**Kick-off: wheeled humanoid receptionist**

Hotels, clinics and company lobbies keep asking us for a robot that greets visitors, answers them by voice and on a touch screen, points the way and leads them there. We will build it to order, about 60 a year, each for a single customer.

It should read as a standing person, not a kiosk, with two gesturing arms and a head that turns and nods. Height is 1.4 to 1.8 m. It must pass an 800 mm doorway and, arms down, turn on the spot inside a 900 mm circle. Two people must be able to carry it up a few steps, so 50 kg at most.

It leads at 0.6 m/s or more and runs 6.5 hours on a charge. Floors are indoor and dry, with 10 mm door sills and 1:12 ramps.

The public will touch it:
- A child's sideways tug of 100 N on a hand must bend nothing.
- A 50 N push at chest height, 1.15 m up, from any side must not lift a wheel.
- Moving joints must not nip a child's fingers.
- The emergency stop must halt it within 150 mm from full speed on the level.

The arms carry nothing, but must point ahead to above the horizontal.

Parts and labour should stay under US$6,000 a robot, and tooling for the whole product under US$10,000. We are a small robot workshop with a few fitters. We cannot lay up glass fibre. Any robot must be serviceable in the customer's lobby with hand tools.

# The design

## What a lobby does to a tall robot

At 42 kg the robot weighs 412 N. A 50 N push at 1.15 m is 57.5 N m, so the weight must stand 57.5 / 412 = 140 mm inside every tipping edge. The turning circle keeps the tail within 450 mm of the drive axle. These two demands pull against each other and settle the base.

A 100 N tug on a hand 480 mm below the shoulder and 267 mm below the elbow gives 48 N m and 26.7 N m. These moments size the arms; gestures alone would allow far lighter ones.

## Four wheels without springs

| Base | At the brief's limits | Verdict |
|---|---|---|
| Drive wheels amidships, castors 150 mm ahead and behind | At the foot of a 1:12 ramp the drive wheels hang 6 mm clear | needs springs |
| Drive wheels in front, one rear castor | Weight stands 126 mm inside the side tipping edge, measured sideways | too narrow |
| Drive wheels in front, two rear castors | 157 mm inside, measured sideways; two axles follow any sill | chosen |

The track is 400 mm, and the castors trail 334 mm behind the drive axle. I estimate the centre of mass 123 mm behind that axle and 410 mm up. The tail sweeps 402 mm.

Each 110 mm wheel has a 24 V, 60 W gearmotor with a 25:1 reducer. At 120 rpm that gives 0.69 m/s. The castors carry 152 N, and 169 N while they are drawn against a sill; getting their 75 mm wheels over 10 mm takes 169 × 25.5 / 27.5 = 157 N, or 4.3 N m per drive wheel. The wheel runs on its own axle in two 6901 bearings, so the reducer carries no weight.

## A bowed skeleton under thin skin

A slight knee and a fluted front make the pedestal look like legs. A straight mast under the shoulders would come out through the back of the knee, so the spine is three mitred lengths of 38.1 mm square steel tube. A 50 N push at the chest puts about 50 N m on its foot: 50,000 / 3,163 mm³ = 16 MPa.

| Large shells | Why or why not |
|---|---|
| Glass fibre | we cannot lay it up |
| Injection moulding | large steel moulds break the tooling limit at 60 a year |
| Printing | a 630 mm pedestal means many glued pieces |
| Thermoformed ABS, 3 mm | simple tools; chosen |

Band, pedestal and torso part at their widest line, so each half draws off its tool. Printed saddles bonded inside, and the screen's housing at the upper chest, carry the pedestal and torso halves on ribs, beam and neck plate. The shells carry no arm or head load.

## Six joints, one servo

One 12 V bus servo serves all six joints, which keeps cost and spares down. It gives 1 N m continuously. That is enough for elbow and tilt, but not for a shoulder. A second, larger servo would add another spare, so a 20:60 gear pair does the work instead, and head pan shares it.

| Axis | Needs | Has, rated / peak |
|---|---|---|
| Wheel, on a sill | 4.3 N m | 3.8 / 9 N m |
| Shoulder, arm level | 1.1 kg at 0.12 m + 0.23 kg at 0.375 m = 2.1 N m | 2.8 / 8.5 N m |
| Elbow | 0.23 kg at 0.16 m = 0.4 N m | 1 / 3 N m |
| Head pan | friction only on the level | 2.8 / 8.5 N m |
| Head tilt, 20° | 1.7 kg at 0.09 m × sin 20° = 0.5 N m | 1 / 3 N m |

Masses here are estimates.

The tug must bypass the servos' output shafts. At the shoulder, two 6804 bearings 70.5 mm apart take 48 / 0.0705 = 680 N each, against a static rating of about 2.3 kN. At the elbow, a bearing round the servo's horn and one on a pin at the back of the servo's case stand 45 mm apart and take about 590 N each, against roughly 710 N for the weaker one.

The arm link is 7.94 mm 6061-T6. If the strips beside its servo window took the whole elbow moment, they would see 26,700 / 130 mm³ = 205 MPa, under a yield of 240 MPa. In 6.35 mm plate it would be 320 MPa.

The shoulder and neck shafts are hollow, with a 12 mm bore, so wires twist along the axis instead of looping outside. A steel pin and sector stop each geared joint past its working range.

## Keeping fingers out

The forearm's top rolls round the upper arm's rounded end, 1 to 4 mm away. It is bevelled at 60° in front and behind, so a closing elbow pushes a finger out. A curved guard fills the gap that opens behind. The head slides over a ball-shaped neck cup at 1.2 mm.

## Seeing and stopping

A laser scanner looks out through an 18 mm slot above the base band. Four distance sensors look down through it for drops and feet, and a depth camera behind the visor covers table tops.

Braking above 9.81 × 123 / 410 = 2.9 m/s² lifts the castors. Both arms held out ahead move the centre of mass about 10 mm forward and 10 mm up, and down a 1:12 ramp the limit is then 9.81 × (113 / 420 − 1 / 12) = 1.8 m/s². A stop at 2.5 m/s² would make the robot nod forward there. The controller therefore holds the speed to 0.65 m/s and ramps the wheels down at 1.7 m/s² in 0.38 s; the relays open after about 0.45 s, and then the brakes hold.

A loss of power drops the brakes at full speed. A pair of 0.25 N m would pull with 2 × 0.25 × 25 / 0.055 = 227 N, and 412 × 113 / 420 = 111 N lifts the castors. The gearmotors therefore have brakes of 0.08 N m: the pair pulls with 73 N, or about 91 N with gearbox friction, and holds the robot against the ramp's 34 N.

## Materials and processes

| Pieces | Material | Process, and what it asks |
|---|---|---|
| Band, skirt, pedestal, torso | ABS | thermoformed; draft, trimmed edges |
| Arm covers, collar, neck, ears | PA12 | powder printed; 2.2 mm walls on the arms, collar in four to fit the printer |
| Head | tough resin | printed in two halves |
| Visor | tinted acrylic | formed on a polished tool |
| Saddles, blocks, tabs | PETG | filament printed; saddle layers along the posts |
| Chassis, ribs, spine | S235 steel | laser-cut plate and sawn tube; spine welded in a jig |
| Elbow and neck forks, head frame | S355 steel | laser-cut, bent at a radius equal to thickness |
| Deck, shoulder beam | 5052 | laser-cut; beam bent at 10 mm radius |
| Arm links | 6061-T6 | laser-cut, bent at 36 mm radius |
| Housings, shoulder blocks | 6061-T6 | turned or milled |
| Shafts, gears | C45 | turned; gears hobbed |

Bought: gearmotors, wheels, castors, servos, pinions, bearings, battery, wheel driver, converters, computer, screen, sensors, switches.

## Power and wiring

The pack holds 25.9 V × 20 Ah = 518 Wh. At 72 W that is 7.2 hours; with a tenth kept back, 6.5. The main trunk climbs the back of the spine on ties. Each of the stop button's two contacts feeds its own relay; either cuts wheels and servos while the computer stays on.

## Assembly and service

Build the chassis with drives, castors and battery, then add deck and spine. Wire the base, tie the trunk to the spine and lower the skirt over it. Add the shoulder beam, neck, arms and head frame, finish the wiring and test uncovered, then close the shells. The band goes on last, from front and rear.

With the front band half off, four M5 screws free a whole wheel drive sideways. The battery slides out to the right once band and straps are off. The base fuses are in reach behind the rear pedestal half.

## Check against the brief

| Target | Verdict |
|---|---|
| 1.4 to 1.8 m tall | met, 1,623 mm |
| 800 mm door | met, about 634 mm over the elbows |
| 900 mm turning circle | met, 804 mm with arms down |
| 50 kg | met at 42 kg estimated; to be weighed. Grips for two carriers aren't in the model yet |
| 0.6 m/s | met, 0.65 m/s |
| 6.5 hours | to be tested; 6.5 hours by calculation, with no margin beyond the tenth kept back. An ageing pack falls short, so a larger one or a replacement interval must be settled before release |
| 10 mm sill | to be tested; forward and rolling only, with motors briefly above rated torque. From rest against the sill the drive wheels need a grip of 31.6 / 45 = 0.7, which isn't shown; the tread must be chosen for it, or the robot must back off for a run-up |
| 1:12 ramp | climbing met: 34 N needed, 138 N rated; stopping downhill to be tested: 1.7 m/s², where 1.8 m/s² lifts the castors with both arms ahead |
| Point above horizontal | met, 120° forward from hanging |
| Voice and touch screen | four microphones, a loudspeaker and an 8.5 inch screen are in the model; speech in a noisy lobby is to be tested |
| Head turns and nods | met, 90° to either side, 20° up and down |
| 100 N tug | to be tested; bearings and arm link hold by calculation, the rear pivot on the elbow servo's case is unproven, and the elbow fork should yield near 130 N |
| 50 N push, any side | **missed from behind**: 412 × 0.123 / 1.15 = 44 N, and less with both arms held out ahead. Also missed on the slant after a turn on the spot, when the castors stand across: about 46 N, and after reversing: about 48 N. Straight sideways it takes 51 to 56 N, from the front at least 54 N |
| Fingers | to be tested with probes |
| Stop in 150 mm | to be tested; 0.65² / 3.4 = 0.124 m on the level by calculation, which leaves 0.04 s for the signal |
| Service in the lobby with hand tools | to be tested; wheel drives, battery and base fuses are reached by undoing screws |
| 60 a year | suits soft tooling and laser-cut parts |
| US$6,000 and US$10,000 | not costed; formed shells, one servo type and laser-cut frames serve them, but parts, labour and tools have to be priced before release |

Weak spots of the small base, which can't stay: with the castors standing across, a sideways tug of about 87 N on a hanging hand lifts a wheel, and about 51 N does so on an arm held level. There is no contact sensing. The shoulders have no brakes, so arms must be lowered before shutdown, and raised arms sink after an emergency stop.

None of the following is in the model below yet, and all five hold up its release:

1. Base: drive axle further forward, wheels and castors wider apart, until every tipping edge runs 140 mm from the centre of mass, castors turned any way and arms ahead. The tail has 48 mm to spare; the sill must be recalculated.
2. Elbows: a catch that frees the forearm before a tug lifts a wheel, in any pose; its force is to be worked out and tested.
3. Shoulders: damping that acts only when the power is off, sized by test, so that unpowered arms sink slowly.
4. Band: a contact strip all round that stops the wheels. Its input on the controller board, and a lead that parts when the band halves come off, are to be worked out.
5. Frame: grips for two carriers, fixed to the frame and not to the shells; their place is to be worked out.

design.py (build123d, millimetres) builds the pieces and their assembly, and ends with product, the parts list, where each made piece names the folder of its shop programs. Its other words: bodies: what moves as one, the first standing still; joins: how the copies of a body hold; joints: a tree, each at 0 in the pose drawn; couples: gears, screws, belts and cables; rolls: how it runs on the floor; order: each copy with the way it comes from, and how far; show: about six seconds of the product at work; along: threaded on before the wire is fixed; yearly: how many are made in a year; spec: the ratings, loads, sizes and flows of such a product; drives: what moves each axis; tools: tool points with their payload; harnesses: wires and cables with their ends, holds and runs, cut to length. Part 1 of 4:

FILE: design.py
"""XENA humanoid reception robot: differential base, bowed pedestal, two arms with shoulder and elbow, pan and tilt head."""

import math
from bisect import bisect
from functools import cache
from itertools import pairwise

from build123d import *


# ---------------------------------------------------------------- axes and pose
SHOULDER_Y, SHOULDER_Z = 18, 1149
ELBOW_Y, ELBOW_DROP = -8, 213  # from the shoulder axis, arm hanging
NECK_Y, NECK_Z = 82, 1423  # pan and tilt meet in the middle of the neck cup
TRACK, WHEEL_D, WHEEL_W = 400, 110, 30  # the base rides high enough for a 10 mm sill and the foot of a 1 : 12 ramp
AXLE_Y, CASTOR_X, CASTOR_Y = -140, 82, 164  # the weight stands between the drive wheels in front and two castors behind
SWING = {1: 13, -1: 45}
HEAD_TURN = 7
SHOULDER_RANGE, ELBOW_RANGE, PAN_RANGE, TILT_RANGE = (-40, 120), (0, 90), (-90, 90), (-20, 20)

# ---------------------------------------------------------------- skin
# A row is a level section: z, half width, y of front, of widest line and of back, fullness in front and behind
# (2 is an ellipse), flute in front and behind (per cent of that side's depth), x of its middle.
BAND = (
    (23, 262, -255, -40, 254, 3.4, 2.2),
    (46, 268, -261, -40, 260, 3.4, 2.2),
    (69, 270, -263, -40, 262, 3.4, 2.2),
    (92, 268, -261, -40, 260, 3.4, 2.2),
    (115, 262, -255, -40, 254, 3.4, 2.2),
)
SKIRT = (
    (133, 260, -252, -40, 250, 3.4, 2.2, 0, 0),
    (173, 228, -204, -42, 181, 3.4, 2.3, 0, 0),
    (203, 202, -163, -45, 129, 3.4, 2.4, 4, 0),
    (233, 178, -139, -49, 80, 3.4, 2.6, 15, 1),
    (263, 162, -129, -53, 41, 3.4, 2.85, 27, 4),
    (291, 155, -127, -56, 21, 3.4, 3.0, 34, 8),
)
PEDESTAL = (
    (292, 155, -127, -56, 21, 3.4, 3.0, 34, 8),
    (338, 153, -145, -76, -5, 3.4, 3.0, 38, 13),
    (398, 151, -165, -96, -26, 3.4, 3.0, 42, 18),
    (458, 148, -178, -109, -39, 3.4, 3.0, 45, 22),
    (523, 145, -183, -113, -43, 3.4, 3.0, 47, 25),
    (598, 142, -180, -109, -36, 3.4, 3.0, 49, 26),
    (658, 140, -175, -101, -24, 3.4, 3.0, 50, 25),
    (718, 138, -166, -90, -9, 3.4, 3.0, 50, 21),
    (778, 141, -156, -76, 11, 3.4, 2.9, 51, 14),
    (838, 145, -144, -58, 45, 3.4, 2.8, 52, 6),
    (888, 150, -135, -40, 83, 3.4, 2.7, 53, 1),
    (922, 154, -130, -28, 108, 3.4, 2.6, 54, 0),
)
COLLAR = (
    (923, 154, -130, -28, 108, 3.4, 2.6, 54, 0),
    (953, 166, -139, -15, 119, 3.4, 2.6, 54, 0),
    (985, 174, -145, -3, 130, 3.4, 2.6, 52, 0),
    (1003, 177, -148, 2, 136, 3.4, 2.6, 50, 0),
)
COLLAR_RIM = ((-137, 940), (-80, 963), (-5, 985), (60, 995), (136, 998))  # y, z of its outer edge
COLLAR_TOP = ((-90, 964), (-62, 977), (10, 1000), (60, 1008), (120, 1010))  # y, z where it meets the torso
TORSO_SEAM = 30
TORSO = (
    (953, 150, -86, TORSO_SEAM, 106, 3.8, 2.3, 28, 0),
    (1008, 156, -83, TORSO_SEAM, 116, 3.8, 2.3, 24, 0),
    (1088, 167, -76, TORSO_SEAM, 137, 3.8, 2.3, 13, 0),
    (1138, 178, -72, TORSO_SEAM, 151, 3.7, 2.3, 5, 0),
    (1168, 185, -69, TORSO_SEAM, 156, 3.5, 2.3, 1, 0),
    (1190, 187, -61, TORSO_SEAM, 160, 3.1, 2.3, 0, 0),
    (1210, 179, -51, TORSO_SEAM, 163, 2.8, 2.3, 0, 0),
    (1228, 162, -41, TORSO_SEAM, 164, 2.6, 2.3, 0, 0),
    (1243, 134, -32, TORSO_SEAM, 161, 2.5, 2.2, 0, 0),
    (1258, 103, -22, TORSO_SEAM, 155, 2.4, 2.1, 0, 0),
    (1273, 84, -12, TORSO_SEAM, 147, 2.3, 2.0, 0, 0),
    (1288, 71, -2, TORSO_SEAM, 138, 2.2, 2.0, 0, 0),
)
NECK = (
    (1289, 70, -1, 32, 137, 2.2, 2.0),
    (1308, 52, 19, 56, 130, 2.1, 2.0),
    (1328, 39, 38, 75, 122, 2.0, 2.0),
    (1344, 34, 48, 82, 118, 2.0, 2.0),
    (1358, 32, 53, 85, 118, 2.0, 2.0),
    (1376, 29, 57, 87, 118, 2.0, 2.0),
    (1410, 28, 57, 87, 117, 2.0, 2.0),
)
# The head's sections are measured from the neck's middle; an egg, closed at chin and crown.
HEAD = (
    (-32, 14, -42, -26, -8, 2.0, 2.0),
    (-25, 33, -56, -22, 12, 2.0, 2.0),
    (-12, 49, -71, -16, 30, 2.1, 2.0),
    (5, 63, -82, -10, 47, 2.2, 2.0),
    (30, 75, -90, -5, 70, 2.2, 2.1),
    (60, 86, -93, -2, 84, 2.2, 2.1),
    (100, 93, -93, 0, 92, 2.2, 2.1),
    (135, 90, -89, 0, 88, 2.2, 2.1),
    (165, 76, -77, 0, 74, 2.2, 2.1),
    (185, 54, -57, 0, 56, 2.1, 2.1),
    (195, 31, -34, 0, 34, 2.0, 2.0),
    (199, 8, -9, 0, 9, 2.0, 2.0),
)
# The left arm's sections are measured from the shoulder axis, arm hanging.
UPPER_ARM = (
    (-237, 32, -32, 0, 32, 3.0, 3.0, 0, 0, 284),
    (-206, 33, -32, 0, 32, 3.0, 3.0, 0, 0, 279),
    (-165, 36, -34, 0, 34, 2.8, 2.8, 0, 0, 269),
    (-105, 36, -34, 0, 34, 2.6, 2.6, 0, 0, 259),
    (-45, 36, -31, 0, 31, 2.6, 2.6, 0, 0, 257),
    (-15, 34, -28, 0, 28, 2.8, 2.8, 0, 0, 255),
    (8, 29, -27, 0, 27, 3.0, 3.0, 0, 0, 252),
    (25, 19, -24, 0, 24, 3.0, 3.0, 0, 0, 248),
)
FOREARM = (
    (-516, 16, -17, 0, 17, 2.3, 2.3, 0, 0, 267),
    (-502, 22, -26, 0, 26, 2.4, 2.4, 0, 0, 265),
    (-478, 27, -30, 0, 30, 2.5, 2.5, 0, 0, 262),
    (-440, 28, -27, 0, 27, 2.5, 2.5, 0, 0, 263),
    (-380, 29, -28, 0, 28, 2.5, 2.5, 0, 0, 268),
    (-320, 32, -30, 0, 30, 2.6, 2.6, 0, 0, 273),
    (-275, 34, -31, 0, 31, 2.7, 2.7, 0, 0, 277),
    (-255, 33, -31, 0, 31, 2.8, 2.8, 0, 0, 281),
    (-238.5, 31, -30, 0, 30, 2.8, 2.8, 0, 0, 286),
)
FORMED_WALL, PRINTED_WALL, ARM_WALL = 3, 2.5, 2.2
DRAFT = 1.5  # the sides lean in from the widest line
SEAM = 0.3  # each half of a shell stops so far short of the parting
BOND = 0.15  # glue line
LAND = 1  # a printed edge that would run out to nothing ends so thick
EDGE_BREAK = 0.3  # on the cut edges of the chassis
BAND_STEP, SKIRT_STEP, PEDESTAL_STEP, TORSO_STEP, HEAD_STEP = 20, 12, 20, 11, 13  # between lofted sections
COLLAR_GAP, COLLAR_FLOOR, COLLAR_FLANGE = 1.5, 10, 22
COLLAR_TIP_Y = 33  # the rear segment's flange ends blunt
COLLAR_SPLIT = 120  # four segments, to fit the printer
COLLAR_SCREW_ANGLES = (-115, -65, 65, 115, -18, 18, 162, 198)  # front, rear, left, right
SHOULDER_D, BOSS_END, RING_W, SHOULDER_HOLE = 90, 194, 5, 50
HUB = ((201.5, 86, 62, 24), (240, 80, 58, 22), (266, 56, 52, 10))  # x, depth, height, corner radius
LUG_X, LUG_Z, LUG_D, LUG_L = 240, 32, 52, 58
ELBOW_R, ELBOW_SLOT = 24, 4.5  # the forearm rolls round this corner on its bracket
CROOK_Y, CROOK_ANGLE = 19.8, 60  # the forearm falls away in front and behind, so that the closing elbow pushes a finger out
GUARD, GUARD_TOP, GUARD_GAP = ((24.5, 25.2), (23, 30), (19, 33.5), (10, 36.3)), 26, 0.8  # half width and radius about the elbow
ARM_BOSSES, ARM_WELL, FOREARM_SEAT = ((240, 38), (274, -56), (247, -156)), 6.5, 6  # x, z
ARM_PLUGS, HUB_PLUG, PEDESTAL_PLUGS, TORSO_PLUG, YOKE_PLUG = (29, 29, 30), 42, (71, 73, 65), 21.5, 55  # mouths of the screw wells
PALM_X, PALM_Z, PALM_SLANT, PAD_T, PAD_SPIGOT = 255, -480, 32, 2, 24
SCREEN_Y, SCREEN_Z, SCREEN_LEAN = -48, 1237, 25
SCREEN_W, SCREEN_H, SCREEN_R, WINDOW_W, WINDOW_H, BEZEL_T = 206, 118, 8, 186, 108, 1.9
PANEL_W, PANEL_H, PANEL_T, PANEL_BOX, CHEST_HOLE = 192, 112, 4.5, (34, 22, 10), 50
CUP_R, CUP_TOP, CUP_GAP = 42, 22, 1.2
CHIN_CONE, CHIN_LEAN, CHIN_DEPTH = 66, 6, 50  # the jaw passes the cup's nape with the head bowed and turned aside
CUP_WALL, CUP_HATCH, CUP_REBATE = 2, (32, 21), (2, 1.1)
BIB = ((40, 1355), (62, 1360), (76, 1382), (100, 1389), (130, 1399))  # y, z of the joint between neck cone and cup
NAPE_SEAM = (1, 0.6, 1343)  # width, depth, z of its upper end
VISOR = ((0, 165), (28, 163), (50, 157), (64, 146), (70, 128), (70, 84), (58, 40), (42, 12), (22, -7), (11, -11), (0, -12))  # x, z
VISOR_T, VISOR_LAP = 2, 6
CROWN = ((0, 63), (26, 59), (50, 48), (56, 41), (55, 32), (27, -10), (14, -60), (9, -69), (0, -72))  # x, y
CROWN_T = 1.3
BARS = ((92, 106, 14), (66, 87, 13), (42, 62, 11))  # z, length, height
SLIT_W, SLIT_END = 2.5, 13  # sound slits in the upper two bars
EAR_Z, EAR_FOOT, EAR_FACE, EAR_CAP = 93, (39, 82), (27, 100), (23, 105)  # radius, x
EAR_RECESS, EAR_FLOOR, EAR_SCREW_Y = 38, 97, 11
EAR_INSERT_X, MAGNET_D, MAGNET_T, EAR_GAP = 91, 8, 2, 0.5  # the cap seats magnet on magnet, its rim and post clear of the ear

# ---------------------------------------------------------------- inside
LIGHT, SHEET, MEDIUM, PLATE, HEAVY = 1.9, 3.04, 4.76, 6.35, 7.94  # stock gauges
CLEAR, TAP_DRILL = {3: 3.4, 4: 4.5, 5: 5.5, 6: 6.6, 8: 9}, {3: 2.5, 4: 3.3, 5: 4.2, 6: 5, 8: 6.8}
PITCH, RUN_OUT = {3: 0.5, 4: 0.7, 5: 0.8, 6: 1, 8: 1.25, 16: 1, 22: 1}, 3  # a blind hole is drilled so much deeper than its thread
CHASSIS_TOP = 29.6
AXLE_BLOCK, AXLE_BLOCK_L, MOTOR_FACE = 50.8, 50, 131  # 2 in square bar
AXLE_BOLTS = [(x, y) for x in (6, 42) for y in (-20, 20)]  # from the motor's face
AXLE_BEARING, JOINT_BEARING, ELBOW_BEARING, IDLER_BEARING = (12, 24, 6), (20, 32, 7), (20, 27, 4), (8, 16, 5)  # 6901, 6804, 6704, F688
SEAT_FIT, THIN_FIT, SLIDE_FIT = 0.02, 0.01, 0.02  # outer rings are pressed into N7 seats, thin ones into M7, and shafts slide in
AXLE_START, AXLE_SHOULDER, AXLE_END, AXLE_COLLAR, AXLE_HUB, AXLE_HUB_END, AXLE_SET_SCREW = 5, 26, 83.5, 15, 22, 24.5, 14
MOTOR_D, GEARBOX_L, MOTOR_L, MOTOR_BOSS, MOTOR_PCD, MOTOR_SHAFT, MOTOR_SHAFT_L, MOTOR_SOCKET = 42, 42, 128, 25, 35, 12, 21, 60
MOTOR_KEY_Z, BRAKE_SOCKET, CHIP_HOLE, CHIP_HOLE_Z = 11.5, 116, 5, 20.5
KEY_W, KEY_L, KEY_SEAT, KEY_WAY = 4, 16, 2.5, 1.8  # DIN 6885 A
CASTOR_H, CASTOR_D, CASTOR_W, CASTOR_TRAIL, CASTOR_WELL = 100, 75, 25, 30, 140
CASTOR_PLATE, CASTOR_HOLES, CASTOR_SHEET, CASTOR_RACE, CASTOR_HUB, CASTOR_AXLE = (77, 67), (61.5, 51.5), 2.5, (50, 9), 32, 8
PILLARS, PILLAR_D, CARRIER_W, CARRIER_END = [(x, CASTOR_Y) for x in (-165, 0, 165)], 19.05, 40, 11
SKIDS, SKID_D, SKID_H, SKID_FLOOR = [(-105, -229), (105, -229), (-195, 110), (195, 110), (0, 217)], 25.4, 9, 6
POSTS, POST_D = [(x, y) for x in (-100, 100) for y in (-176, 79)], 15.875
BATTERY, BATTERY_Y, STRAP_Y, STRAP_W, STRAP_FOOT = (272, 86, 72), 23, (2, 44), 20, 22  # it slides out to the right in its tray
STRAP_PAD, STRAP_GAP, TRAY_LIP, EARTH_AT = 3, 2, 30, (160, 116)
DRIVER, DRIVER_Y, VENT_AT = (130, 56, 28), -54, (40, -195)
BAND_BLOCK_ANGLES, BAND_BLOCK_W, BAND_BLOCK_IN = (-120, -60, 90, 140), 20, 13  # the switch well backs the left rear quarter
BAND_BLOCK_FACE, CHASSIS_GAP = ((-9.2, -3.1), (2, 0.65), (13, 3.3), (15, 3.3)), 4.5  # height and lean; between chassis and band
BRACKET_X, BRACKET, BRACKET_FOOT_X, BAND_LUG_Y, BAND_LUG_D = 254, (27, 32, 48), 234, 10, 18  # at both seams of the band
SWITCH_ANGLE, SOCKET_ANGLE, RELEASE_ANGLE, SWITCH_HOLE, SOCKET_HOLE, STOP_Z = 39, 31, 23, 22.5, 16.5, 1158  # at the back
SWITCH_DEPTH, SOCKET_DEPTH, RELEASE_DEPTH, STOP_DEPTH = 32, 16, 26, 28
SWITCH_WELL, STOP_WELL = (32, 9), (50, 5)  # bore and depth: the whole head of the stop button stands proud, pressed or not
WELL_FOOT, WELL_FOOT_T, WELL_SCREW_IN = 36, 4, 28  # the switches stand on the chassis
DECK_Z, DECK_WAY, BEAM_WAY, WAY_D = 138, (127, 72), (76, 34), 28
SCANNER_Y, SCANNER_D, SCANNER_HOLES = -168, 36, 48
FLOOR_SENSOR, FLOOR_SENSOR_Z, FLOOR_SENSOR_DIP, FLOOR_SENSOR_HOLES = (24, 12, 10), 142, 25, 16
FLOOR_SENSOR_AT = ((128, -212, 0), (134, 168, 143))  # x, y and bearing from straight ahead of the two on the left
SENSOR_NOTCH, SENSOR_EAR_T, SENSOR_SCREW = (30, 16), 4, (20.5, 10)  # from the sensor's back
CONVERTER, CONVERTERS = (60, 58, 24), ((-105, -40), (-172, -40))
CONTROLLER, CONTROLLER_AT, CONTROLLER_HOLES = (116, 140), (133, -42), [(x, y) for x in (-53, 53) for y in (-65, 0, 65)]
SERVO_BOARD, SERVO_BOARD_Y, SERVO_BOARD_HOLES = (84, 60), 30, [(x, y) for x in (-37, 37) for y in (-25, 25)]
SERVO_CHANNELS = ("right elbow", "right shoulder", "head tilt", "head pan", "left shoulder", "left elbow")
SENSOR_CHANNELS = ("right shoulder", "head pan", "left shoulder")
BOARD_T, STANDOFF_H = 1.6, 10
CLEAT_SCREW, CLEAT_L, CLEAT_H, DRIVER_HOLE = {-1: (92, -200), 1: (30, 194)}, 202, 12, 12
TUBE, TUBE_WALL = 38.1, 1.9  # 1.5 in square tube
SPINE = ((-15, DECK_Z + PLATE + HEAVY), (-112, 528), (4, 898), (4, 1075))  # y, z
FOOT, FOOT_HOLES, GUSSET = 126, 100, (40, 60)
RIB, RIB_Z, FRONT_POST_X, REAR_POST_X = (200, 30), (348, 598, 828, 998), 55, 85
SADDLE, SADDLE_POST, SADDLE_FLOOR, SADDLE_WELL = (200, 24, 4), 16, 5, 9
SEAM_TAB = (40, 12, 10, 3)  # length, bonded width, tongue, thickness
PEDESTAL_TABS, TORSO_TABS = {-1: (320, 540, 760), 1: (430, 650, 880)}, {-1: (1010, 1080), 1: ()}  # z, on the front and the rear half
WAIST_RIB, WAIST_BOLTS = (130, 54), [(x, y) for x in (-52, 52) for y in (-20, 12)]
COMPUTER = (156, 90, 26)
CAP, CAP_Y, CAP_HOLES = (80, 76), 19, (60, 48)
BEAM_T, BEAM_BEND, CHEEK_X, CHEEK_TOP = PLATE, 10, 122, 1193
BEAM_Y, BEAM_FLANGE, BEAM_NOTCH, TORSO_SCREW_Z = (-18, 78), (196, 40), 70, 1060
NECK_PLATE_Z, NECK_PILLARS, NECK_PILLAR_D = 1250, [(x, y) for x in (-52, 52) for y in (2, 66)], 12.7
CONE_LEG_X = 42
YOKE_Z, YOKE_X, YOKE_FACES, YOKE_TAB, YOKE_POST = 1233, {-1: 37, 1: 54}, {-1: -15, 1: 102}, 14, 12  # upper fixings of the torso
# The geared joint, the same in both shoulders and the neck, is measured from the inner face of the plate that carries it.
MODULE, WHEEL_TEETH, PINION_TEETH, BACKLASH = 1, 60, 20, 0.1
HOUSING_D, HOUSING_FLANGE, HOUSING_FLANGE_T, HOUSING_BORE, HOUSING_PCD = 40, 58, 7, 29, 49
HOUSING_START, HOUSING_END, SPIGOT_D = 0.5, 78, 37
PIN_D, PIN_L, PIN_FIT, PIN_PCD, PIN_ANGLE, SECTOR_ANGLE, SECTOR_SCREWS = 8, 18, 0.03, 42, 45, 105, (135, 225)  # end stops
GEAR_BACK, GEAR_W, GEAR_HUB, ABUTMENT, PINION_W = -21, 8, 30, 23.5, 10
SIDE_SENSOR, SIDE_SENSOR_START, SIDE_SENSOR_HOLES, FLAG_R, FLAG_W, FLAG_DEPTH, FLAG_ANGLE = (29, 8, 4), 18, (35.5, 43), 22, 9.525, 2.5, 105
SHAFT_BORE, SHAFT_START, CLIP_GROOVE, CLIP_W = 12, -25, 19, 1.3  # DIN 471 groove
ARM_FLANGE, ARM_PCD, ARM_PILOT, NECK_FLANGE, NECK_PILOT, FLANGE_THREAD, PILOT_L = (50, 6), 40, 18, (33, 15), 14, 9, 1.5
BLOCK, BLOCK_L, BLOCK_FLOOR, BLOCK_WAY = 41.275, 41.5, 10, 20  # 1 5/8 in square bar
LINK_T, LINK_BEND, LINK_CRANK, LINK_W, LINK_RIB_Z = HEAVY, 36, (-58, -141), 40, -169
# Standard servo, measured from the underside of its ears; 25-tooth spline.
SERVO_L, SERVO_W, SERVO_NEAR, SERVO_UP, SERVO_DOWN, SERVO_EARS, SERVO_EAR_T, SERVO_HOLES = 40, 20, 10, 10, 26.5, 54, 2.5, (48, 10)
SPLINE_D, SPLINE_FOOT, SPLINE_TOP, HORN_TOP, HORN_D, HORN_PCD, IDLER_FACE = 5.9, 12, 15.5, 17, 20, 14, -27.5
FORK_W, FORK_INSIDE, FORK_DROP, FORK_SCREW_X, ELBOW_X = 21, 46.2, 31, 12, 280  # the fork goes over horn, servo and idler flange with 0.6 to spare
HORN_T, IDLER_FLANGE, IDLER_PIN, LEAD_IN = 4.5, (18, 1.1), (3.1, 7.97, 6), 0.5  # the pin: bore, outside, length
BRIDGE_D, BRIDGE_TOP_D, BRIDGE_FOOT, BRIDGE_H, BRIDGE_BORE, BRIDGE_PCD, BRIDGE_THREAD = 40, 32, 8, 16.5, 25, 32, 7
FRAME_FRONT, FRAME_REAR, FRAME_TOP, FRAME_NECK = -60, 52, 165, 19
TILT_STOP, TOE_W, TOE_L, TOE_GAP = TILT_RANGE[1] + 2, 6, 5, 0.7  # the tilt's end stops; the gap is over the neck shaft's flange
CAMERA_AT, SPEAKER_Z, SPEAKER_SUNK, SPEAKER_D, SPEAKER_L, SPEAKER_HOLES, BAFFLE = (-14, 82), 79, 14, 40, 24, 48, (82, 46, 12)
MIC_X, MIC_PITCH, MIC_BOOT, MIC_GASKET_T, MIC_GAP = -10, 14, (14, 52, 22), 3, 2
HEAD_BOSSES = ((-10, 114), (-10, 140), (-34, 127))  # x, z
TIE_MOUNT, TIE_MOUNT_H = 12.5, 3.5

# ---------------------------------------------------------------- sockets of the bought units
UP, DOWN, FRONT, BACK, LEFT, RIGHT = (0, 0, 1), (0, 0, -1), (0, -1, 0), (0, 1, 0), (1, 0, 0), (-1, 0, 0)
PLUGS = {"XT60": (14, 6.5, 8), "XT30": (10.2, 5.2, 6), "Micro-Fit 2x4": (12.9, 6.9, 6), "Micro-Fit 2x1": (6.9, 3.9, 6), "JST VH 2": (7.9, 8.5, 7),
         "JST XH 3": (9.8, 5.7, 5), "JST XH 4": (12.3, 5.7, 5), "JST XH 5": (14.8, 5.7, 5), "JST XH 6": (17.3, 5.7, 5), "JST EH 3": (9.5, 3.8, 4.5), "JST PH 2": (5.8, 4.5, 4.5),
         "JST GH 4": (6.2, 4.2, 3), "JST GH 5": (7.5, 4.2, 3), "USB-C": (8.3, 2.5, 6.5)}  # width, height, depth
SOCKETS = {  # plug, middle of the mouth, way out, way along the pins
    "Battery": {"power": ("XT60", (BATTERY[0] / 2, 0, 56), LEFT, UP), "charge": ("XT30", (BATTERY[0] / 2, 0, 34), LEFT, UP)},
    "Gearmotor": {"lead": ("Micro-Fit 2x4", (MOTOR_D / 2 + 5, 0, -MOTOR_SOCKET), LEFT, UP), "brake": ("Micro-Fit 2x1", (MOTOR_D / 2 + 5, 0, -BRAKE_SOCKET), LEFT, UP)},
    "Wheel driver": {"power": ("XT30", (DRIVER[0] / 2, 2, 15), LEFT, UP), "control": ("JST XH 3", (DRIVER[0] / 2, 18, 16), LEFT, BACK),
                     "left": ("Micro-Fit 2x4", (DRIVER[0] / 2, -18, 16), LEFT, BACK), "right": ("Micro-Fit 2x4", (-DRIVER[0] / 2, -18, 16), RIGHT, BACK)},
    "Converter": {"in": ("JST VH 2", (-CONVERTER[0] / 2, -19, 11), RIGHT, BACK), "out": ("XT30", (CONVERTER[0] / 2, -19, 11), LEFT, BACK)},
    "Scanner": {"lead": ("JST GH 4", (0, 20, 7), BACK, LEFT)},
    "Floor sensor": {"lead": ("JST GH 4", (0, 0, 0), DOWN, LEFT)},
    "Computer": {"power": ("Micro-Fit 2x1", (45, 28, 0), DOWN, LEFT), "base": ("JST XH 5", (-64, 22, 0), DOWN, LEFT), "bus": ("JST XH 6", (64, -25, 0), DOWN, LEFT),
                 "camera": ("JST GH 4", (-68, -25, 0), DOWN, LEFT), "microphones": ("JST GH 5", (-55, -25, 0), DOWN, LEFT),
                 "loudspeaker": ("JST PH 2", (-42, -25, 0), DOWN, LEFT), "screen": ("USB-C", (20, -COMPUTER[1] / 2, 16), FRONT, LEFT)},
    "Touch screen": {"lead": ("USB-C", (0, 0, -PANEL_T - PANEL_BOX[2]), DOWN, LEFT)},
    "Stop button": {"lead": ("JST XH 4", (0, 0, -STOP_DEPTH), DOWN, LEFT)},
    "Servo": {"lead": ("JST EH 3", (SERVO_NEAR - SERVO_L, 0, -20), RIGHT, BACK)},
    "Camera": {"lead": ("JST GH 4", (0, 15, 6), BACK, LEFT)},
    "Microphone array": {"lead": ("JST GH 5", (-7, 14, 6), RIGHT, BACK)},
    "Loudspeaker": {"lead": ("JST PH 2", (-9, 0, SPEAKER_L), UP, LEFT)},
}

# ---------------------------------------------------------------- worked out from the above
CHASSIS_Z, DECK_TOP = CHASSIS_TOP - PLATE, DECK_Z + PLATE
SPACER_L = AXLE_BLOCK_L - AXLE_SHOULDER - 2 * AXLE_BEARING[2]
WAIST_Z, BEAM_Z = COLLAR[0][0] - SHEET, SPINE[-1][1] + HEAVY
CENTRES = MODULE * (WHEEL_TEETH + PINION_TEETH) / 2
ARM_FACE, NECK_FACE = HOUSING_END + 1 + ARM_FLANGE[1], NECK_Z - FORK_DROP - NECK_PLATE_Z
BLOCK_X = CHEEK_X + ARM_FACE
ARM_SCREW = [(BLOCK_X + BLOCK_L / 2, 0)]
KEY_Z, WHEEL_Z = (GEAR_BACK + HOUSING_START) / 2, TRACK / 2 - MOTOR_FACE
EARS_X = FORK_INSIDE / 2 - HORN_TOP  # of a servo, from the middle of its fork
FRAME_X = EARS_X + SERVO_EAR_T
BRIDGE_WAY = (SERVO_W + 1, SERVO_UP + 0.5)
SCREEN = Plane(Pos(0, SCREEN_Y, SCREEN_Z) * Rot(90 - SCREEN_LEAN, 0, 0))
FLOOR_VIEW = Plane(Rot(90 + FLOOR_SENSOR_DIP, 0, 0))  # z ahead and down
CROOKS = [Plane(Pos(0, side * CROOK_Y, FOREARM[-1][0]) * Rot(-side * CROOK_ANGLE, 0, 0)) for side in (-1, 1)]  # z out of the forearm
PALM = Plane(Pos(PALM_X, 0, PALM_Z) * Rot(0, 90 - PALM_SLANT, 0))  # z into the forearm


# ---------------------------------------------------------------- lofted skins
@cache
def along(rows, z):
    """The row at z, on smooth curves through the given rows that never overshoot them; straight on past the ends."""
    rates = [[(v - u) / (b[0] - a[0]) for u, v in zip(a, b)] for a, b in zip(rows, rows[1:])]
    slopes = [rates[0], *([2 * p * q / (p + q) if p * q > 0 else 0 for p, q in zip(a, b)] for a, b in zip(rates, rates[1:])), rates[-1]]
    if not rows[0][0] < z < rows[-1][0]:
        k = 0 if z <= rows[0][0] else -1
        return [v + s * (z - rows[k][0]) for v, s in zip(rows[k], slopes[k])]
    k = bisect([row[0] for row in rows], z) - 1
    h = rows[k + 1][0] - rows[k][0]
    t = (z - rows[k][0]) / h
    return [(1 - t) ** 2 * ((1 + 2 * t) * a + t * h * p) + t * t * ((3 - 2 * t) * b + (t - 1) * h * q)
            for a, b, p, q in zip(rows[k], rows[k + 1], slopes[k], slopes[k + 1])]


def fluted(u, fullness, flute):
    return max(1 - abs(u) ** fullness, 0) ** (1 / fullness) * (1 - flute / 100 * (1 - u * u) ** 3)


@cache
def crest(fullness, flute):
    return max(fluted(k / 100, fullness, flute) for k in range(90))


def outer_point(rows, z, angle):
    _, half, front, mid, back, full_front, full_back, flute_front, flute_back, x = (*along(rows, z), 0, 0, 0)[:10]
    c, s = math.cos(math.radians(angle)), math.sin(math.radians(angle))
    edge, fullness, flute = (back, full_back, flute_back) if s > 0 else (front, full_front, flute_front)
    u = c / (abs(c) ** fullness + abs(s) ** fullness) ** (1 / fullness)
    depth = (edge - mid) * fluted(u, fullness, flute) / crest(fullness, flute)
    return Vector(x + (half - math.tan(math.radians(DRAFT)) * abs(depth)) * u, mid + depth, z)


def skin_point(rows, z, angle, inset=0):
    """The point at height z that lies inset under the skin, square to it. Angle 0 is the left side, 90 the back."""
    level, point = z, outer_point(rows, z, angle)
    for _ in range(3 if inset else 0):
        around = outer_point(rows, level, angle + 0.5) - outer_point(rows, level, angle - 0.5)
        normal = around.cross(outer_point(rows, level + 1, angle) - outer_point(rows, level - 1, angle)).normalized()
        point = outer_point(rows, level, angle) - normal * inset
        level = round(z + normal.Z * inset, 2)
    return Vector(point.X, point.Y, z)


def loop(points):
    return Edge.make_spline(points, periodic=True, parameters=list(range(len(points) + 1)))


def section(rows, z, inset=0, count=36):
    return Wire([loop([skin_point(rows, z, 95 + 360 * k / count, inset) for k in range(count)])])


def levels(rows, low, high, step):
    """Heights from low to high, about a step apart as measured along the skin."""
    fine = [low + (high - low) * k / 200 for k in range(201)]
    run = [0]
    for a, b in zip(fine, fine[1:]):
        run.append(run[-1] + math.hypot(b - a, max(abs(p - q) for p, q in zip(along(rows, a)[1:5], along(rows, b)[1:5]))))
    count, table = max(round(run[-1] / step), 3), tuple(zip(run, fine))
    return [low, *(along(table, run[-1] * k / count)[1] for k in range(1, count)), high]


@cache
def skin(rows, inset=0, low=None, high=None, step=16, count=36):
    """The solid inside a skin, or inside the surface that lies inset under it, between two heights."""
    low, high = rows[0][0] if low is None else low, rows[-1][0] if high is None else high
    return Solid.make_loft([section(rows, z, inset, count) for z in levels(rows, low, high, step)])


def curve(points):
    return Edge.make_spline(points, parameters=list(range(len(points))))


def half_section(rows, z, side, inset, count=32):
    """Points across the rear (side 1) or front (-1) half, from parting to parting."""
    rim = along(rows, z)[3] + side * SEAM
    first, *points, last = [skin_point(rows, z, side * 180 * k / count, inset) for k in range(count + 1)]
    return [Vector(first.X, rim, z), *points, Vector(last.X, rim, z)]


def between(outer, inner):
    return Wire([curve(outer), Edge.make_line(outer[-1], inner[-1]), curve(inner[::-1]), Edge.make_line(inner[0], outer[0])])


def half_skin(rows, side, step):
    """The formed wall of a rear or front half shell."""
    return Solid.make_loft([between(half_section(rows, z, side, 0), half_section(rows, z, side, FORMED_WALL))
                            for z in levels(rows, rows[0][0], rows[-1][0], step)])


def on_skin(rows, z, angle, inset=0):
    """The plane that touches a skin there: z outward, x level."""
    around = (skin_point(rows, z, angle + 2, inset) - skin_point(rows, z, angle - 2, inset)).normalized()
    return Plane(skin_point(rows, z, angle, inset), around, around.cross(outer_point(rows, z + 8, angle) - outer_point(rows, z - 8, angle)))


def edge_point(rows, heights, angle, inset=0, drop=0):
    """Where a skin meets an edge whose height is given over y."""
    z = heights[1][1]
    for _ in range(5):
        z = round(along(heights, outer_point(rows, z, angle).Y)[1], 2)
    return skin_point(rows, z - drop, angle, inset)


@cache
def collar_ring():
    """The flared collar: floor flange, outer wall, and a lip that rises inward to the torso."""
    foot, angles = COLLAR[0][0], [90 + 7.5 * k for k in range(48)]
    hoops = [
        [skin_point(COLLAR, foot, a) for a in angles],
        [edge_point(COLLAR, COLLAR_RIM, a, drop=2) for a in angles],
        [edge_point(COLLAR, COLLAR_RIM, a, 2, drop=-2) for a in angles],
        [edge_point(TORSO, COLLAR_TOP, a, -COLLAR_GAP) for a in angles],
        [edge_point(TORSO, COLLAR_TOP, a, -COLLAR_GAP, drop=4) for a in angles],
        [edge_point(COLLAR, COLLAR_RIM, a, FORMED_WALL, drop=2) for a in angles],
        [skin_point(COLLAR, foot + COLLAR_FLOOR, a, FORMED_WALL) for a in angles],
        [skin_point(COLLAR, foot, a, COLLAR_FLANGE) + Vector(0, 0, COLLAR_FLOOR) for a in angles],
        [skin_point(COLLAR, foot, a, COLLAR_FLANGE) for a in angles],
    ]
    edges = [loop(points) for points in hoops]
    return Solid(Shell([Face.make_surface_from_curves(a, b) for a, b in zip(edges, edges[1:] + edges[:1])])).fix()


# ---------------------------------------------------------------- sketches and features that recur
def grid(width, depth, x=0, y=0):
    return [(x + a * width / 2, y + b * depth / 2) for a in (-1, 1) for b in (-1, 1)]


def circle_of(diameter, angles=(45, 135, 225, 315)):
    return [(diameter / 2 * math.cos(math.radians(a)), diameter / 2 * math.sin(math.radians(a))) for a in angles]


def rounds(plane, points, d, depth, mode=Mode.ADD):
    """Round bosses on a plane, in the part that is being built."""
    with BuildSketch(plane) as circles:
        with Locations(*points):
            Circle(d / 2)
    extrude(circles.sketch, amount=depth, dir=plane.z_dir, mode=mode)


def holes(plane, points, d, depth):
    rounds(plane, points, d, depth, Mode.SUBTRACT)


def blind_threads(plane, points, d, depth):
    holes(plane, points, d, depth)
    holes(plane, points, TAP_DRILL[d], depth + math.copysign(RUN_OUT, depth))


def blunt_foot(rows, z, inset=0):
    """Trims the part that is being built to an upright land, where a flaring skin meets its seat at this height."""
    extrude(Face(section(rows, z + LAND, inset, 48)), amount=200, dir=UP, both=True, mode=Mode.INTERSECT)


def arcs(points, plane=Plane.XY):
    """A closed outline of arcs, each through three points."""
    with BuildSketch(plane) as outline:
        with BuildLine():
            for k in range(0, len(points), 2):
                ThreePointArc(points[k], points[k + 1], points[(k + 2) % len(points)])
        make_face()
    return outline.sketch


def both_sides(half):
    return [*half, *((-x, y) for x, y in half[-2:0:-1])]


def plan(rows, z, inset):
    """The outline of a plate that fits inside a skin."""
    return arcs([tuple(skin_point(rows, z, 5 * k, inset))[:2] for k in range(72)])


def half_profile(points):
    """Radius and height of a turned piece."""
    with BuildSketch(Plane.XZ) as profile:
        with BuildLine():
            Polyline(*points, close=True)
        make_face()
    return profile.sketch


def bent(plane, points, t, radius=None):
    """The edge of a sheet of thickness t, bent along this middle line; the inside radius is t unless it is given."""
    points, radius = [Vector(p) for p in points], radius or t
    ways = [(b - a).normalized() for a, b in zip(points, points[1:])]
    turns = list(zip(points, ways[:1] + ways, ways + ways[-1:]))
    mitres = [Vector(0, 0, 1).cross(a + b) * (t / 2 / (1 + a.dot(b))) for _, a, b in turns]
    with BuildSketch(plane) as edge:
        with BuildLine():
            Polyline(*[p + m for p, m in zip(points, mitres)], *[p - m for p, m in zip(points, mitres)][::-1], close=True)
        make_face()
        for (p, a, b), m in list(zip(turns, mitres))[1:-1]:
            inward = math.copysign(1, a.cross(b).Z)
            fillet(edge.vertices().sort_by_distance(p - m * inward)[0], radius + t)
            fillet(edge.vertices().sort_by_distance(p + m * inward)[0], radius)
    return edge.sketch


def toothed(teeth, z):
    """Involute spur teeth of 20 degrees, one of them on +x."""
    pitch = MODULE * teeth / 2
    base, root, tip = pitch * math.cos(math.radians(20)), pitch - 1.25 * MODULE, pitch + MODULE

    def involute(r):
        pressure = math.acos(min(base / r, 1))
        return math.tan(pressure) - pressure

    def flank(r, tooth, side):
        angle = 2 * math.pi * tooth / teeth + side * ((math.pi * MODULE / 2 - BACKLASH) / (2 * pitch) + involute(pitch) - involute(r))
        return r * math.cos(angle), r * math.sin(angle)

    start, edges = max(base, root), []
    for k in range(teeth):
        for side in (-1, 1):
            edges.append(Edge.make_three_point_arc(*(flank(r, k, side) for r in (start, (start + tip) / 2, tip))))
            if start > root:
                edges.append(Edge.make_line(flank(root, k, side), flank(start, k, side)))
        edges += [Edge.make_line(flank(tip, k, -1), flank(tip, k, 1)), Edge.make_line(flank(root, k, 1), flank(root, k + 1, -1))]
    return Pos(0, 0, z) * Face(Wire(edges))


def servo_seat(plane, t=SHEET):
    """Window and four tapped M3 for a servo whose ears lie on this plane."""
    middle = SERVO_NEAR - SERVO_L / 2
    with BuildSketch(plane) as seat:
        with Locations((middle, 0)):
            Rectangle(SERVO_L + 0.8, SERVO_W + 0.8)
        with Locations(*grid(*SERVO_HOLES, middle)):
            Circle(3 / 2)
    extrude(seat.sketch, amount=-t, dir=plane.z_dir, mode=Mode.SUBTRACT)


def joint_servo(hand):
    """Where a geared joint's servo lies; hand turns its long end one way or the other."""
    return Pos(CENTRES, 0) * Rot(0, 0, -90 * hand) * Rot(180, 0, 0)


def joint_seat(place, hand, t):
    """All that a plate needs to carry a geared joint."""
    holes(Plane(place), [(0, 0)], SPIGOT_D + 0.2, t)
    holes(Plane(place), circle_of(HOUSING_PCD), CLEAR[4], t)
    servo_seat(Plane(place * joint_servo(hand)), t)


def key_seat(d, z, length=KEY_L, depth=KEY_SEAT):
    """A DIN 6885 seat on the +x side of a shaft."""
    with BuildSketch(Plane.YZ.offset(d / 2 - depth)) as seat:
        with Locations((0, z)):
            SlotOverall(length, KEY_W, rotation=90)
    extrude(seat.sketch, amount=d, dir=(1, 0, 0), mode=Mode.SUBTRACT)


def shoulder_place(side):
    return Plane((side * CHEEK_X, SHOULDER_Y, SHOULDER_Z), (0, 1, 0), (side, 0, 0)).location


def spine_lean(k):
    (y0, z0), (y1, z1) = SPINE[k:k + 2]
    return math.degrees(math.atan2(y0 - y1, z1 - z0))


def spine_mitres(k):
    """The slant of the two cuts of spine tube k."""
    leans = [-spine_lean(0), *(spine_lean(i) for i in range(3)), 0]
    return (leans[k] - leans[k + 1]) / 2, (leans[k + 2] - leans[k + 1]) / 2


def spine_face(z):
    """The plane of the spine's front face where its axis is at this height: z to the rear, y down."""
    k = bisect([point[1] for point in SPINE], z) - 1
    (y0, z0), (y1, z1) = SPINE[k:k + 2]
    return Plane(Pos(0, y0 + (y1 - y0) * (z - z0) / (z1 - z0), z) * Rot(spine_lean(k) - 90, 0, 0)).offset(-TUBE / 2)


def pair(x, y=0):
    return [(-x, y), (x, y)]


def facing_rear(y, z=0):
    return Plane((0, y, z), (1, 0, 0), (0, 1, 0))


def axle_bolts(side):
    return [(side * (MOTOR_FACE + x), AXLE_Y + y) for x, y in AXLE_BOLTS]


def band_block_place(angle):
    wall = on_skin(BAND, CHASSIS_TOP, angle, FORMED_WALL)
    return Plane(wall.origin, wall.x_dir, (0, 0, 1)).location * Pos(0, BAND_BLOCK_IN)


def band_lug_place(hand, side):
    """On a bracket's face: z outward, x away from the seam."""
    return Plane((hand * BRACKET_X, BAND[0][3] + side * BAND_LUG_Y, BAND[2][0]), (0, side, 0), (hand, 0, 0)).location


NECK_PLACE = Pos(0, NECK_Y, NECK_PLATE_Z) * Rot(0, 0, -90)
FORK_SERVO = Plane((EARS_X, 0, 0), (0, 0, -1), (1, 0, 0)).location  # a servo in its fork, long end up
BEAM_FACES = {side: y + side * (BEAM_BEND + BEAM_T + 2) for side, y in zip((-1, 1), BEAM_Y)}
COLLAR_SCREWS = [tuple(skin_point(COLLAR, COLLAR[0][0], a, 14))[:2] for a in COLLAR_SCREW_ANGLES]
NECK_SCREWS = circle_of(2 * FORK_SCREW_X, (PIN_ANGLE + 90, PIN_ANGLE - 90))
STRAP_X = BATTERY[0] / 2 + STRAP_FOOT - 6
BRACKET_SCREWS = grid(2 * BRACKET_FOOT_X, 2 * BAND_LUG_Y - 2, 0, BAND[0][3])
BRIDGE_SCREWS = circle_of(BRIDGE_PCD, (90, 270))
CASTORS = pair(CASTOR_X, CASTOR_Y)
CLEAT_SCREWS = [p for screw in CLEAT_SCREW.values() for p in pair(*screw)]
FLOOR_SENSORS = [Pos(hand * x, y) * Rot(0, 0, hand * bearing) for x, y, bearing in FLOOR_SENSOR_AT for hand in (1, -1)]
SENSOR_SCREWS = [tuple((place * Pos(u, v)).position)[:2] for place in FLOOR_SENSORS for u, v in pair(*SENSOR_SCREW)]
MIC_PORTS = [(0, MIC_PITCH * (k - 1.5)) for k in range(4)]
PANEL_PLANES = SWITCH_PLANE, SOCKET_PLANE, RELEASE_PLANE = [on_skin(BAND, BAND[2][0], angle) for angle in (SWITCH_ANGLE, SOCKET_ANGLE, RELEASE_ANGLE)]
WELL_SCREWS = [tuple(skin_point(BAND, BAND[2][0], (SOCKET_ANGLE + angle) / 2, WELL_SCREW_IN))[:2] for angle in (SWITCH_ANGLE, RELEASE_ANGLE)]
STOP_PLANE, SPEAKER_PLANE = on_skin(TORSO, STOP_Z, 90), on_skin(HEAD, SPEAKER_Z, 90).offset(-SPEAKER_SUNK)
ON_BED = (Align.CENTER, Align.CENTER, Align.MIN)
HANGING = (Align.CENTER, Align.CENTER, Align.MAX)


def other_hand(piece):
    with BuildPart() as mirrored:
        add(piece.mirror(Plane.YZ))
    return mirrored.part


# ---------------------------------------------------------------- base
def make_chassis():
    """The wheel bays are open to the sides, so that a wheel or its whole drive draws out once the front band is off."""
    with BuildPart() as chassis:
        with BuildSketch():
            add(plan(BAND, CHASSIS_Z, FORMED_WALL + CHASSIS_GAP))
            with Locations(*pair(MOTOR_FACE + AXLE_BLOCK_L + 1 + WHEEL_D / 2, AXLE_Y)):
                RectangleRounded(WHEEL_D, WHEEL_D - 4, 5, mode=Mode.SUBTRACT)
            with Locations(*pair(CASTOR_X, CASTOR_Y + CASTOR_WELL / 2)):
                SlotOverall(2 * CASTOR_WELL, CASTOR_WELL, rotation=90, mode=Mode.SUBTRACT)
            with Locations(*pair(*VENT_AT)):  # cooling air
                with GridLocations(16, 0, 4, 1):
                    SlotOverall(36, 7, rotation=90, mode=Mode.SUBTRACT)
        extrude(amount=PLATE, dir=(0, 0, 1))
        holes(Plane.XY, POSTS, CLEAR[8], PLATE)
        holes(Plane.XY, PILLARS, CLEAR[6], PLATE)
        holes(Plane.XY, pair(*CLEAT_SCREW[-1]), DRIVER_HOLE, PLATE)  # a driver reaches the skirt's screws
        holes(Plane.XY, SKIDS + axle_bolts(1) + axle_bolts(-1), 5, PLATE)
        holes(Plane.XY, [p for y in STRAP_Y for p in pair(STRAP_X, y)] + pair(DRIVER[0] / 2 + 7, DRIVER_Y) + [EARTH_AT] + BRACKET_SCREWS + WELL_SCREWS, 4, PLATE)
    return chassis.part


def make_axle_housing():
    """z along the axle from the motor's face, y up. It is bolted down from above, where a key reaches under the deck."""
    _, seat, width = AXLE_BEARING
    with BuildPart() as housing:
        Box(AXLE_BLOCK, AXLE_BLOCK, AXLE_BLOCK_L, align=ON_BED)
        holes(Plane.XY, [(0, 0)], seat - 4, AXLE_BLOCK_L)
        holes(Plane.XY, [(0, 0)], MOTOR_BOSS + 0.04, AXLE_SHOULDER - 1)
        holes(Plane.XY, [(0, 0)], seat - SEAT_FIT, AXLE_SHOULDER + width)
        holes(Plane.XY.offset(AXLE_BLOCK_L), [(0, 0)], seat - SEAT_FIT, -width)
        mouths = housing.edges().filter_by(GeomType.CIRCLE).sort_by(Axis.Z)
        chamfer([mouths[0], mouths[-1]], 0.4)
        with Locations(*[(x, y, AXLE_BLOCK_L) for x, y in circle_of(MOTOR_PCD)]):
            CounterBoreHole(CLEAR[4] / 2, 4, 6)
        holes(Plane.XZ.offset(AXLE_BLOCK / 2), [(y, x) for x, y in AXLE_BOLTS], CLEAR[5], -AXLE_BLOCK)
        holes(Plane.YZ, [(0, AXLE_SET_SCREW)], 7, -AXLE_BLOCK)  # for the set screw and its key
    return housing.part

def make_wheel_axle():
    """Keyed at both ends. The hub's keyway is broached, so that its wall shuts the motor's key in; the set screw only takes up the play."""
    r, collar, hub = (AXLE_BEARING[0] - SLIDE_FIT) / 2, AXLE_COLLAR / 2, AXLE_HUB / 2
    with BuildPart() as axle:
        revolve(half_profile([(0, AXLE_START), (hub - 0.5, AXLE_START), (hub, AXLE_START + 0.5), (hub, AXLE_HUB_END), (collar, AXLE_HUB_END),
                              (collar, AXLE_SHOULDER), (r, AXLE_SHOULDER), (r, AXLE_END - 0.5), (r - 0.5, AXLE_END), (0, AXLE_END)]))
        holes(Plane.XY.offset(AXLE_START), [(0, 0)], MOTOR_SHAFT + 0.02, MOTOR_SHAFT_L + 0.5 - AXLE_START)
        holes(Plane.XY.offset(AXLE_START), [(0, 0)], MOTOR_SHAFT - 0.2, MOTOR_SHAFT_L + 1.5 - AXLE_START)
        with Locations((0, 0, MOTOR_SHAFT_L + 1.5)):  # the drill's point
            Cone(MOTOR_SHAFT / 2 - 0.1, 0, 0.3 * (MOTOR_SHAFT - 0.2), align=ON_BED, mode=Mode.SUBTRACT)
        blind_threads(Plane.XY.offset(AXLE_END), [(0, 0)], 5, -12)
        holes(Plane.YZ, [(0, AXLE_SET_SCREW)], 6, -hub)
        key_seat(AXLE_BEARING[0], WHEEL_Z)
        holes(Plane.YZ, [(0, CHIP_HOLE_Z)], CHIP_HOLE, hub)  # the broach runs out into it
        Box(MOTOR_SHAFT / 2 + KEY_WAY, KEY_W, CHIP_HOLE_Z, align=(Align.MIN, Align.CENTER, Align.MIN), mode=Mode.SUBTRACT)
    return axle.part


def make_axle_spacer():
    """Carries the wheel screw's force from inner ring to inner ring, past the balls."""
    with BuildPart() as spacer:
        Cylinder(AXLE_COLLAR / 2, SPACER_L, align=ON_BED)
        Hole(AXLE_BEARING[0] / 2 + 0.1)
    return spacer.part


def pillar(d, length, thread):
    with BuildPart() as bar:
        Cylinder(d / 2, length, align=ON_BED)
        chamfer(bar.edges().filter_by(GeomType.CIRCLE), 0.5)
        blind_threads(Plane.XY, [(0, 0)], thread, 2 * thread + 2)
        blind_threads(Plane.XY.offset(length), [(0, 0)], thread, -2 * thread - 2)
    return bar.part


def make_slot_post():
    return pillar(POST_D, DECK_Z - CHASSIS_TOP, 8)


def make_castor_pillar():
    return pillar(PILLAR_D, CASTOR_H - CHASSIS_TOP, 6)


def make_rear_carrier():
    """A bridge over both castor wells, on three pillars."""
    with BuildPart() as bridge:
        with BuildSketch():
            RectangleRounded(2 * (PILLARS[-1][0] + CARRIER_END), CARRIER_W, 16)
            with Locations(*pair(CASTOR_X)):
                RectangleRounded(CASTOR_HOLES[0] + 24, CASTOR_HOLES[1] + 24, 10)
        extrude(amount=PLATE)
        holes(Plane.XY, [p for x, _ in CASTORS for p in grid(*CASTOR_HOLES, x)], 8, PLATE)
        holes(Plane.XY, [(x, 0) for x, _ in PILLARS], CLEAR[6], PLATE)
    return bridge.part


def make_battery_tray():
    """Its lips stop the pack fore and aft, and shield it from what the castors throw up."""
    y, low = (BATTERY[1] + 1 + LIGHT) / 2, LIGHT / 2
    with BuildPart() as tray:
        extrude(bent(Plane.YZ, [(-y, TRAY_LIP), (-y, low), (y, low), (y, TRAY_LIP)], LIGHT), amount=STRAP_X + 8, both=True)
        fillet(tray.edges().filter_by(Axis.Y).group_by(Axis.Z)[-1], 5)
        holes(Plane.XY, [p for y in STRAP_Y for p in pair(STRAP_X, y - BATTERY_Y)], CLEAR[4], LIGHT)
    return tray.part


def make_battery_strap():
    x, top, low = BATTERY[0] / 2 + 1 + LIGHT / 2, BATTERY[2] + STRAP_GAP + LIGHT / 2, LIGHT / 2
    with BuildPart() as strap:
        extrude(bent(Plane.XZ, [(-x - STRAP_FOOT, low), (-x, low), (-x, top), (x, top), (x, low), (x + STRAP_FOOT, low)], LIGHT), amount=STRAP_W / 2, both=True)
        holes(Plane.XY, pair(STRAP_X), CLEAR[4], LIGHT)
    return strap.part


def make_skid():
    with BuildPart() as skid:
        Cylinder(SKID_D / 2, SKID_H, align=ON_BED)
        chamfer(skid.edges().sort_by(Axis.Z)[-1], 3)
        with Locations((0, 0, SKID_H)):
            CounterBoreHole(CLEAR[5] / 2, 5.5, SKID_H - SKID_FLOOR)
    return skid.part


def make_deck():
    with BuildPart() as deck:
        with BuildSketch():
            add(plan(SKIRT, DECK_TOP, FORMED_WALL + 0.8))
            with Locations((0, 100)):  # cooling air
                with GridLocations(18, 0, 6, 1):
                    SlotOverall(50, 8, rotation=90, mode=Mode.SUBTRACT)
            with Locations(*FLOOR_SENSORS):
                RectangleRounded(SENSOR_NOTCH[0], 3 * SENSOR_NOTCH[1], 3, mode=Mode.SUBTRACT)
        extrude(amount=PLATE, dir=(0, 0, 1))
        holes(Plane.XY, POSTS + grid(FOOT_HOLES, FOOT_HOLES, 0, SPINE[0][0]), CLEAR[8], PLATE)
        holes(Plane.XY, [(0, SCANNER_Y)], SCANNER_D + 2, PLATE)
        holes(Plane.XY, [DECK_WAY], WAY_D, PLATE)
        holes(Plane.XY, CLEAT_SCREWS, CLEAR[4], PLATE)
        holes(Plane.XY, [(x, y + dy) for x, y in CONVERTERS for dy, _ in pair(CONVERTER[0] / 2 + 7)], 4, PLATE)
        holes(Plane.XY, pair(SCANNER_HOLES / 2, SCANNER_Y) + SENSOR_SCREWS + [(x + CONTROLLER_AT[0], y + CONTROLLER_AT[1]) for x, y in CONTROLLER_HOLES], 3, PLATE)
    return deck.part


def make_sensor_seat():
    """Holds a floor sensor in a notch of the deck, above the scanner's plane, to look down through the slot."""
    (width, depth), deck = SENSOR_NOTCH, Plane.XY.offset(DECK_TOP - FLOOR_SENSOR_Z)
    with BuildPart() as seat:
        with BuildSketch(deck.offset(SENSOR_EAR_T)):
            Rectangle(width - 0.6, 2 * depth)
        extrude(amount=-SENSOR_EAR_T - PLATE)
        split(bisect_by=FLOOR_VIEW, keep=Keep.BOTTOM)
        with BuildSketch(deck):
            with Locations((0, SENSOR_SCREW[1])):
                SlotCenterToCenter(2 * SENSOR_SCREW[0], 9)
        extrude(amount=SENSOR_EAR_T)
        with Locations(FLOOR_VIEW.offset(-SENSOR_EAR_T)):
            Box(FLOOR_SENSOR[0], 3 * depth, 2 * depth, align=HANGING, mode=Mode.SUBTRACT)
            Box(8, 6, depth, mode=Mode.SUBTRACT)  # for the plug
        holes(FLOOR_VIEW, pair(FLOOR_SENSOR_HOLES / 2), CLEAR[3], -SENSOR_EAR_T)
        holes(deck, pair(*SENSOR_SCREW), CLEAR[3], SENSOR_EAR_T)
    return seat.part


def make_band_front():
    with BuildPart() as band:
        add(half_skin(BAND, -1, BAND_STEP))
        for hand in (1, -1):
            holes(Plane(band_lug_place(hand, -1)), [(0, 0)], SADDLE_WELL, 20)
    return band.part


def make_band_rear():
    with BuildPart() as band:
        add(half_skin(BAND, 1, BAND_STEP))
        for hand in (1, -1):
            holes(Plane(band_lug_place(hand, 1)), [(0, 0)], SADDLE_WELL, 20)
        for plane in PANEL_PLANES:
            holes(plane.offset(2), [(0, 0)], SWITCH_WELL[0], -10)
    return band.part


def well(room, bore, depth, *seats):
    """A cup behind a hole in a shell, with a flat floor for a panel unit."""
    with BuildPart() as cup:
        for plane, _ in seats:
            rounds(plane, [(0, 0)], bore + 10, -depth - FORMED_WALL)
        add(room, mode=Mode.INTERSECT)
        for plane, hole in seats:
            holes(plane, [(0, 0)], bore, -depth)
            holes(plane, [(0, 0)], hole, -2 * depth)
    return cup.part


def make_switch_well():
    """Screwed to the chassis, clear of the band, which comes off without a wire."""
    (bore, depth), floor = SWITCH_WELL, CHASSIS_TOP - BAND[2][0]
    back, top, foot = -depth - 2 * FORMED_WALL - 1, -bore / 2 - 1, floor + WELL_FOOT_T
    with BuildPart() as panel:
        add(well(skin(BAND, FORMED_WALL + 1, step=BAND_STEP, count=64), bore, depth, *zip(PANEL_PLANES, (SWITCH_HOLE, SOCKET_HOLE, SOCKET_HOLE))))
        for plane in PANEL_PLANES:
            with BuildSketch(Plane(plane.origin, plane.z_dir, -plane.x_dir)):
                Polygon((-depth - 2, floor), (-depth - 2, top), (back, top), (back, foot + 5), (back - 5, foot), (-WELL_FOOT, foot), (-WELL_FOOT, floor), align=None)
            extrude(amount=bore / 2 + 4, both=True)
        holes(Plane.XY.offset(CHASSIS_TOP), WELL_SCREWS, CLEAR[4], WELL_FOOT_T)
    return panel.part


def slot_floor(side):
    """Closes the top of a band half, clear of posts, wires and scanner."""
    front, back = SCANNER_Y - SCANNER_D / 2 - 6, POSTS[1][1] + POST_D
    with BuildPart() as floor:
        with BuildSketch():
            add(plan(BAND, BAND[-1][0], FORMED_WALL + BOND))
            with Locations((0, (front + back) / 2)):
                RectangleRounded(2 * (POSTS[2][0] + 2 * POST_D), back - front, 12, mode=Mode.SUBTRACT)
        extrude(amount=FORMED_WALL, dir=(0, 0, 1))
        split(bisect_by=Plane((0, BAND[0][3] + side * SEAM, 0), z_dir=(0, side, 0)))
    return floor.part


def make_slot_floor_front():
    return slot_floor(-1)


def make_slot_floor_rear():
    return slot_floor(1)


def make_band_block():
    """Its -y face leans out with the band; its jaws slide over the edge of the chassis."""
    edge, low, face = CHASSIS_GAP + 1 - BAND_BLOCK_IN, -PLATE - 0.4, [(-BAND_BLOCK_IN - lean, z) for z, lean in BAND_BLOCK_FACE]
    with BuildPart() as block:
        with BuildSketch(Plane.YZ):
            Polygon(*face[::-1], (7, face[0][1]), (7, low - 1.2), (3, low), (edge, low), (edge, 0), (3, 0), (7, 1.5), (7, face[-1][1]), align=None)
        extrude(amount=BAND_BLOCK_W / 2, both=True)
    return block.part


def make_band_bracket():
    """Both halves of the band are screwed to it from the side."""
    foot, width, height = BRACKET
    with BuildPart() as bracket:
        extrude(bent(Plane.XZ, [(-foot, SHEET / 2), (-SHEET / 2, SHEET / 2), (-SHEET / 2, height)], SHEET), amount=width / 2, both=True)
        fillet(bracket.edges().filter_by(Axis.X).group_by(Axis.Z)[-1], 4)
        holes(Plane.XY, [(x - BRACKET_X, y - BAND[0][3]) for x, y in BRACKET_SCREWS if x > 0], CLEAR[4], SHEET)
        holes(Plane.YZ, pair(BAND_LUG_Y, BAND[2][0] - CHASSIS_TOP), 4, -SHEET)
    return bracket.part


def make_band_lug():
    wall = BAND[2][1] - FORMED_WALL - BRACKET_X - 0.7
    with BuildPart() as lug:
        Cylinder(BAND_LUG_D / 2, wall + 1, align=ON_BED)
        chamfer(lug.edges().sort_by(Axis.Z)[0], 1)
        split(bisect_by=Plane(Pos(0, 0, wall) * Rot(0, DRAFT + 0.5, 0)), keep=Keep.BOTTOM)
        holes(Plane.XY, [(0, 0)], CLEAR[4], SADDLE_FLOOR)
        holes(Plane.XY.offset(SADDLE_FLOOR), [(0, 0)], SADDLE_WELL, wall)
    return lug.part


def skirt_room(inset):
    return skin(SKIRT, inset, SKIRT[0][0] - 12, SKIRT[-1][0] + 8, SKIRT_STEP, 48)


def make_skirt():
    with BuildPart() as skirt:
        add(skin(SKIRT, step=SKIRT_STEP, count=48))
        add(skirt_room(FORMED_WALL), mode=Mode.SUBTRACT)
    return skirt.part


def skirt_cleat(side):
    x, y = CLEAT_SCREW[side]
    with BuildPart() as cleat:
        with BuildSketch(Plane.XY.offset(DECK_TOP)):
            with Locations((0, y + side * 32)):
                Rectangle(CLEAT_L, 80)
            with Locations((0, y - side * 6)):
                RectangleRounded(2 * x - 18, 24, 6, mode=Mode.SUBTRACT)
        extrude(amount=CLEAT_H)
        blunt_foot(SKIRT, DECK_TOP, FORMED_WALL + BOND)
        add(skirt_room(FORMED_WALL + BOND), mode=Mode.INTERSECT)
        holes(Plane.XY.offset(DECK_TOP), pair(x, y), 5, 8)
    return cleat.part


def make_skirt_cleat_front():
    return skirt_cleat(-1)


def make_skirt_cleat_rear():
    return skirt_cleat(1)
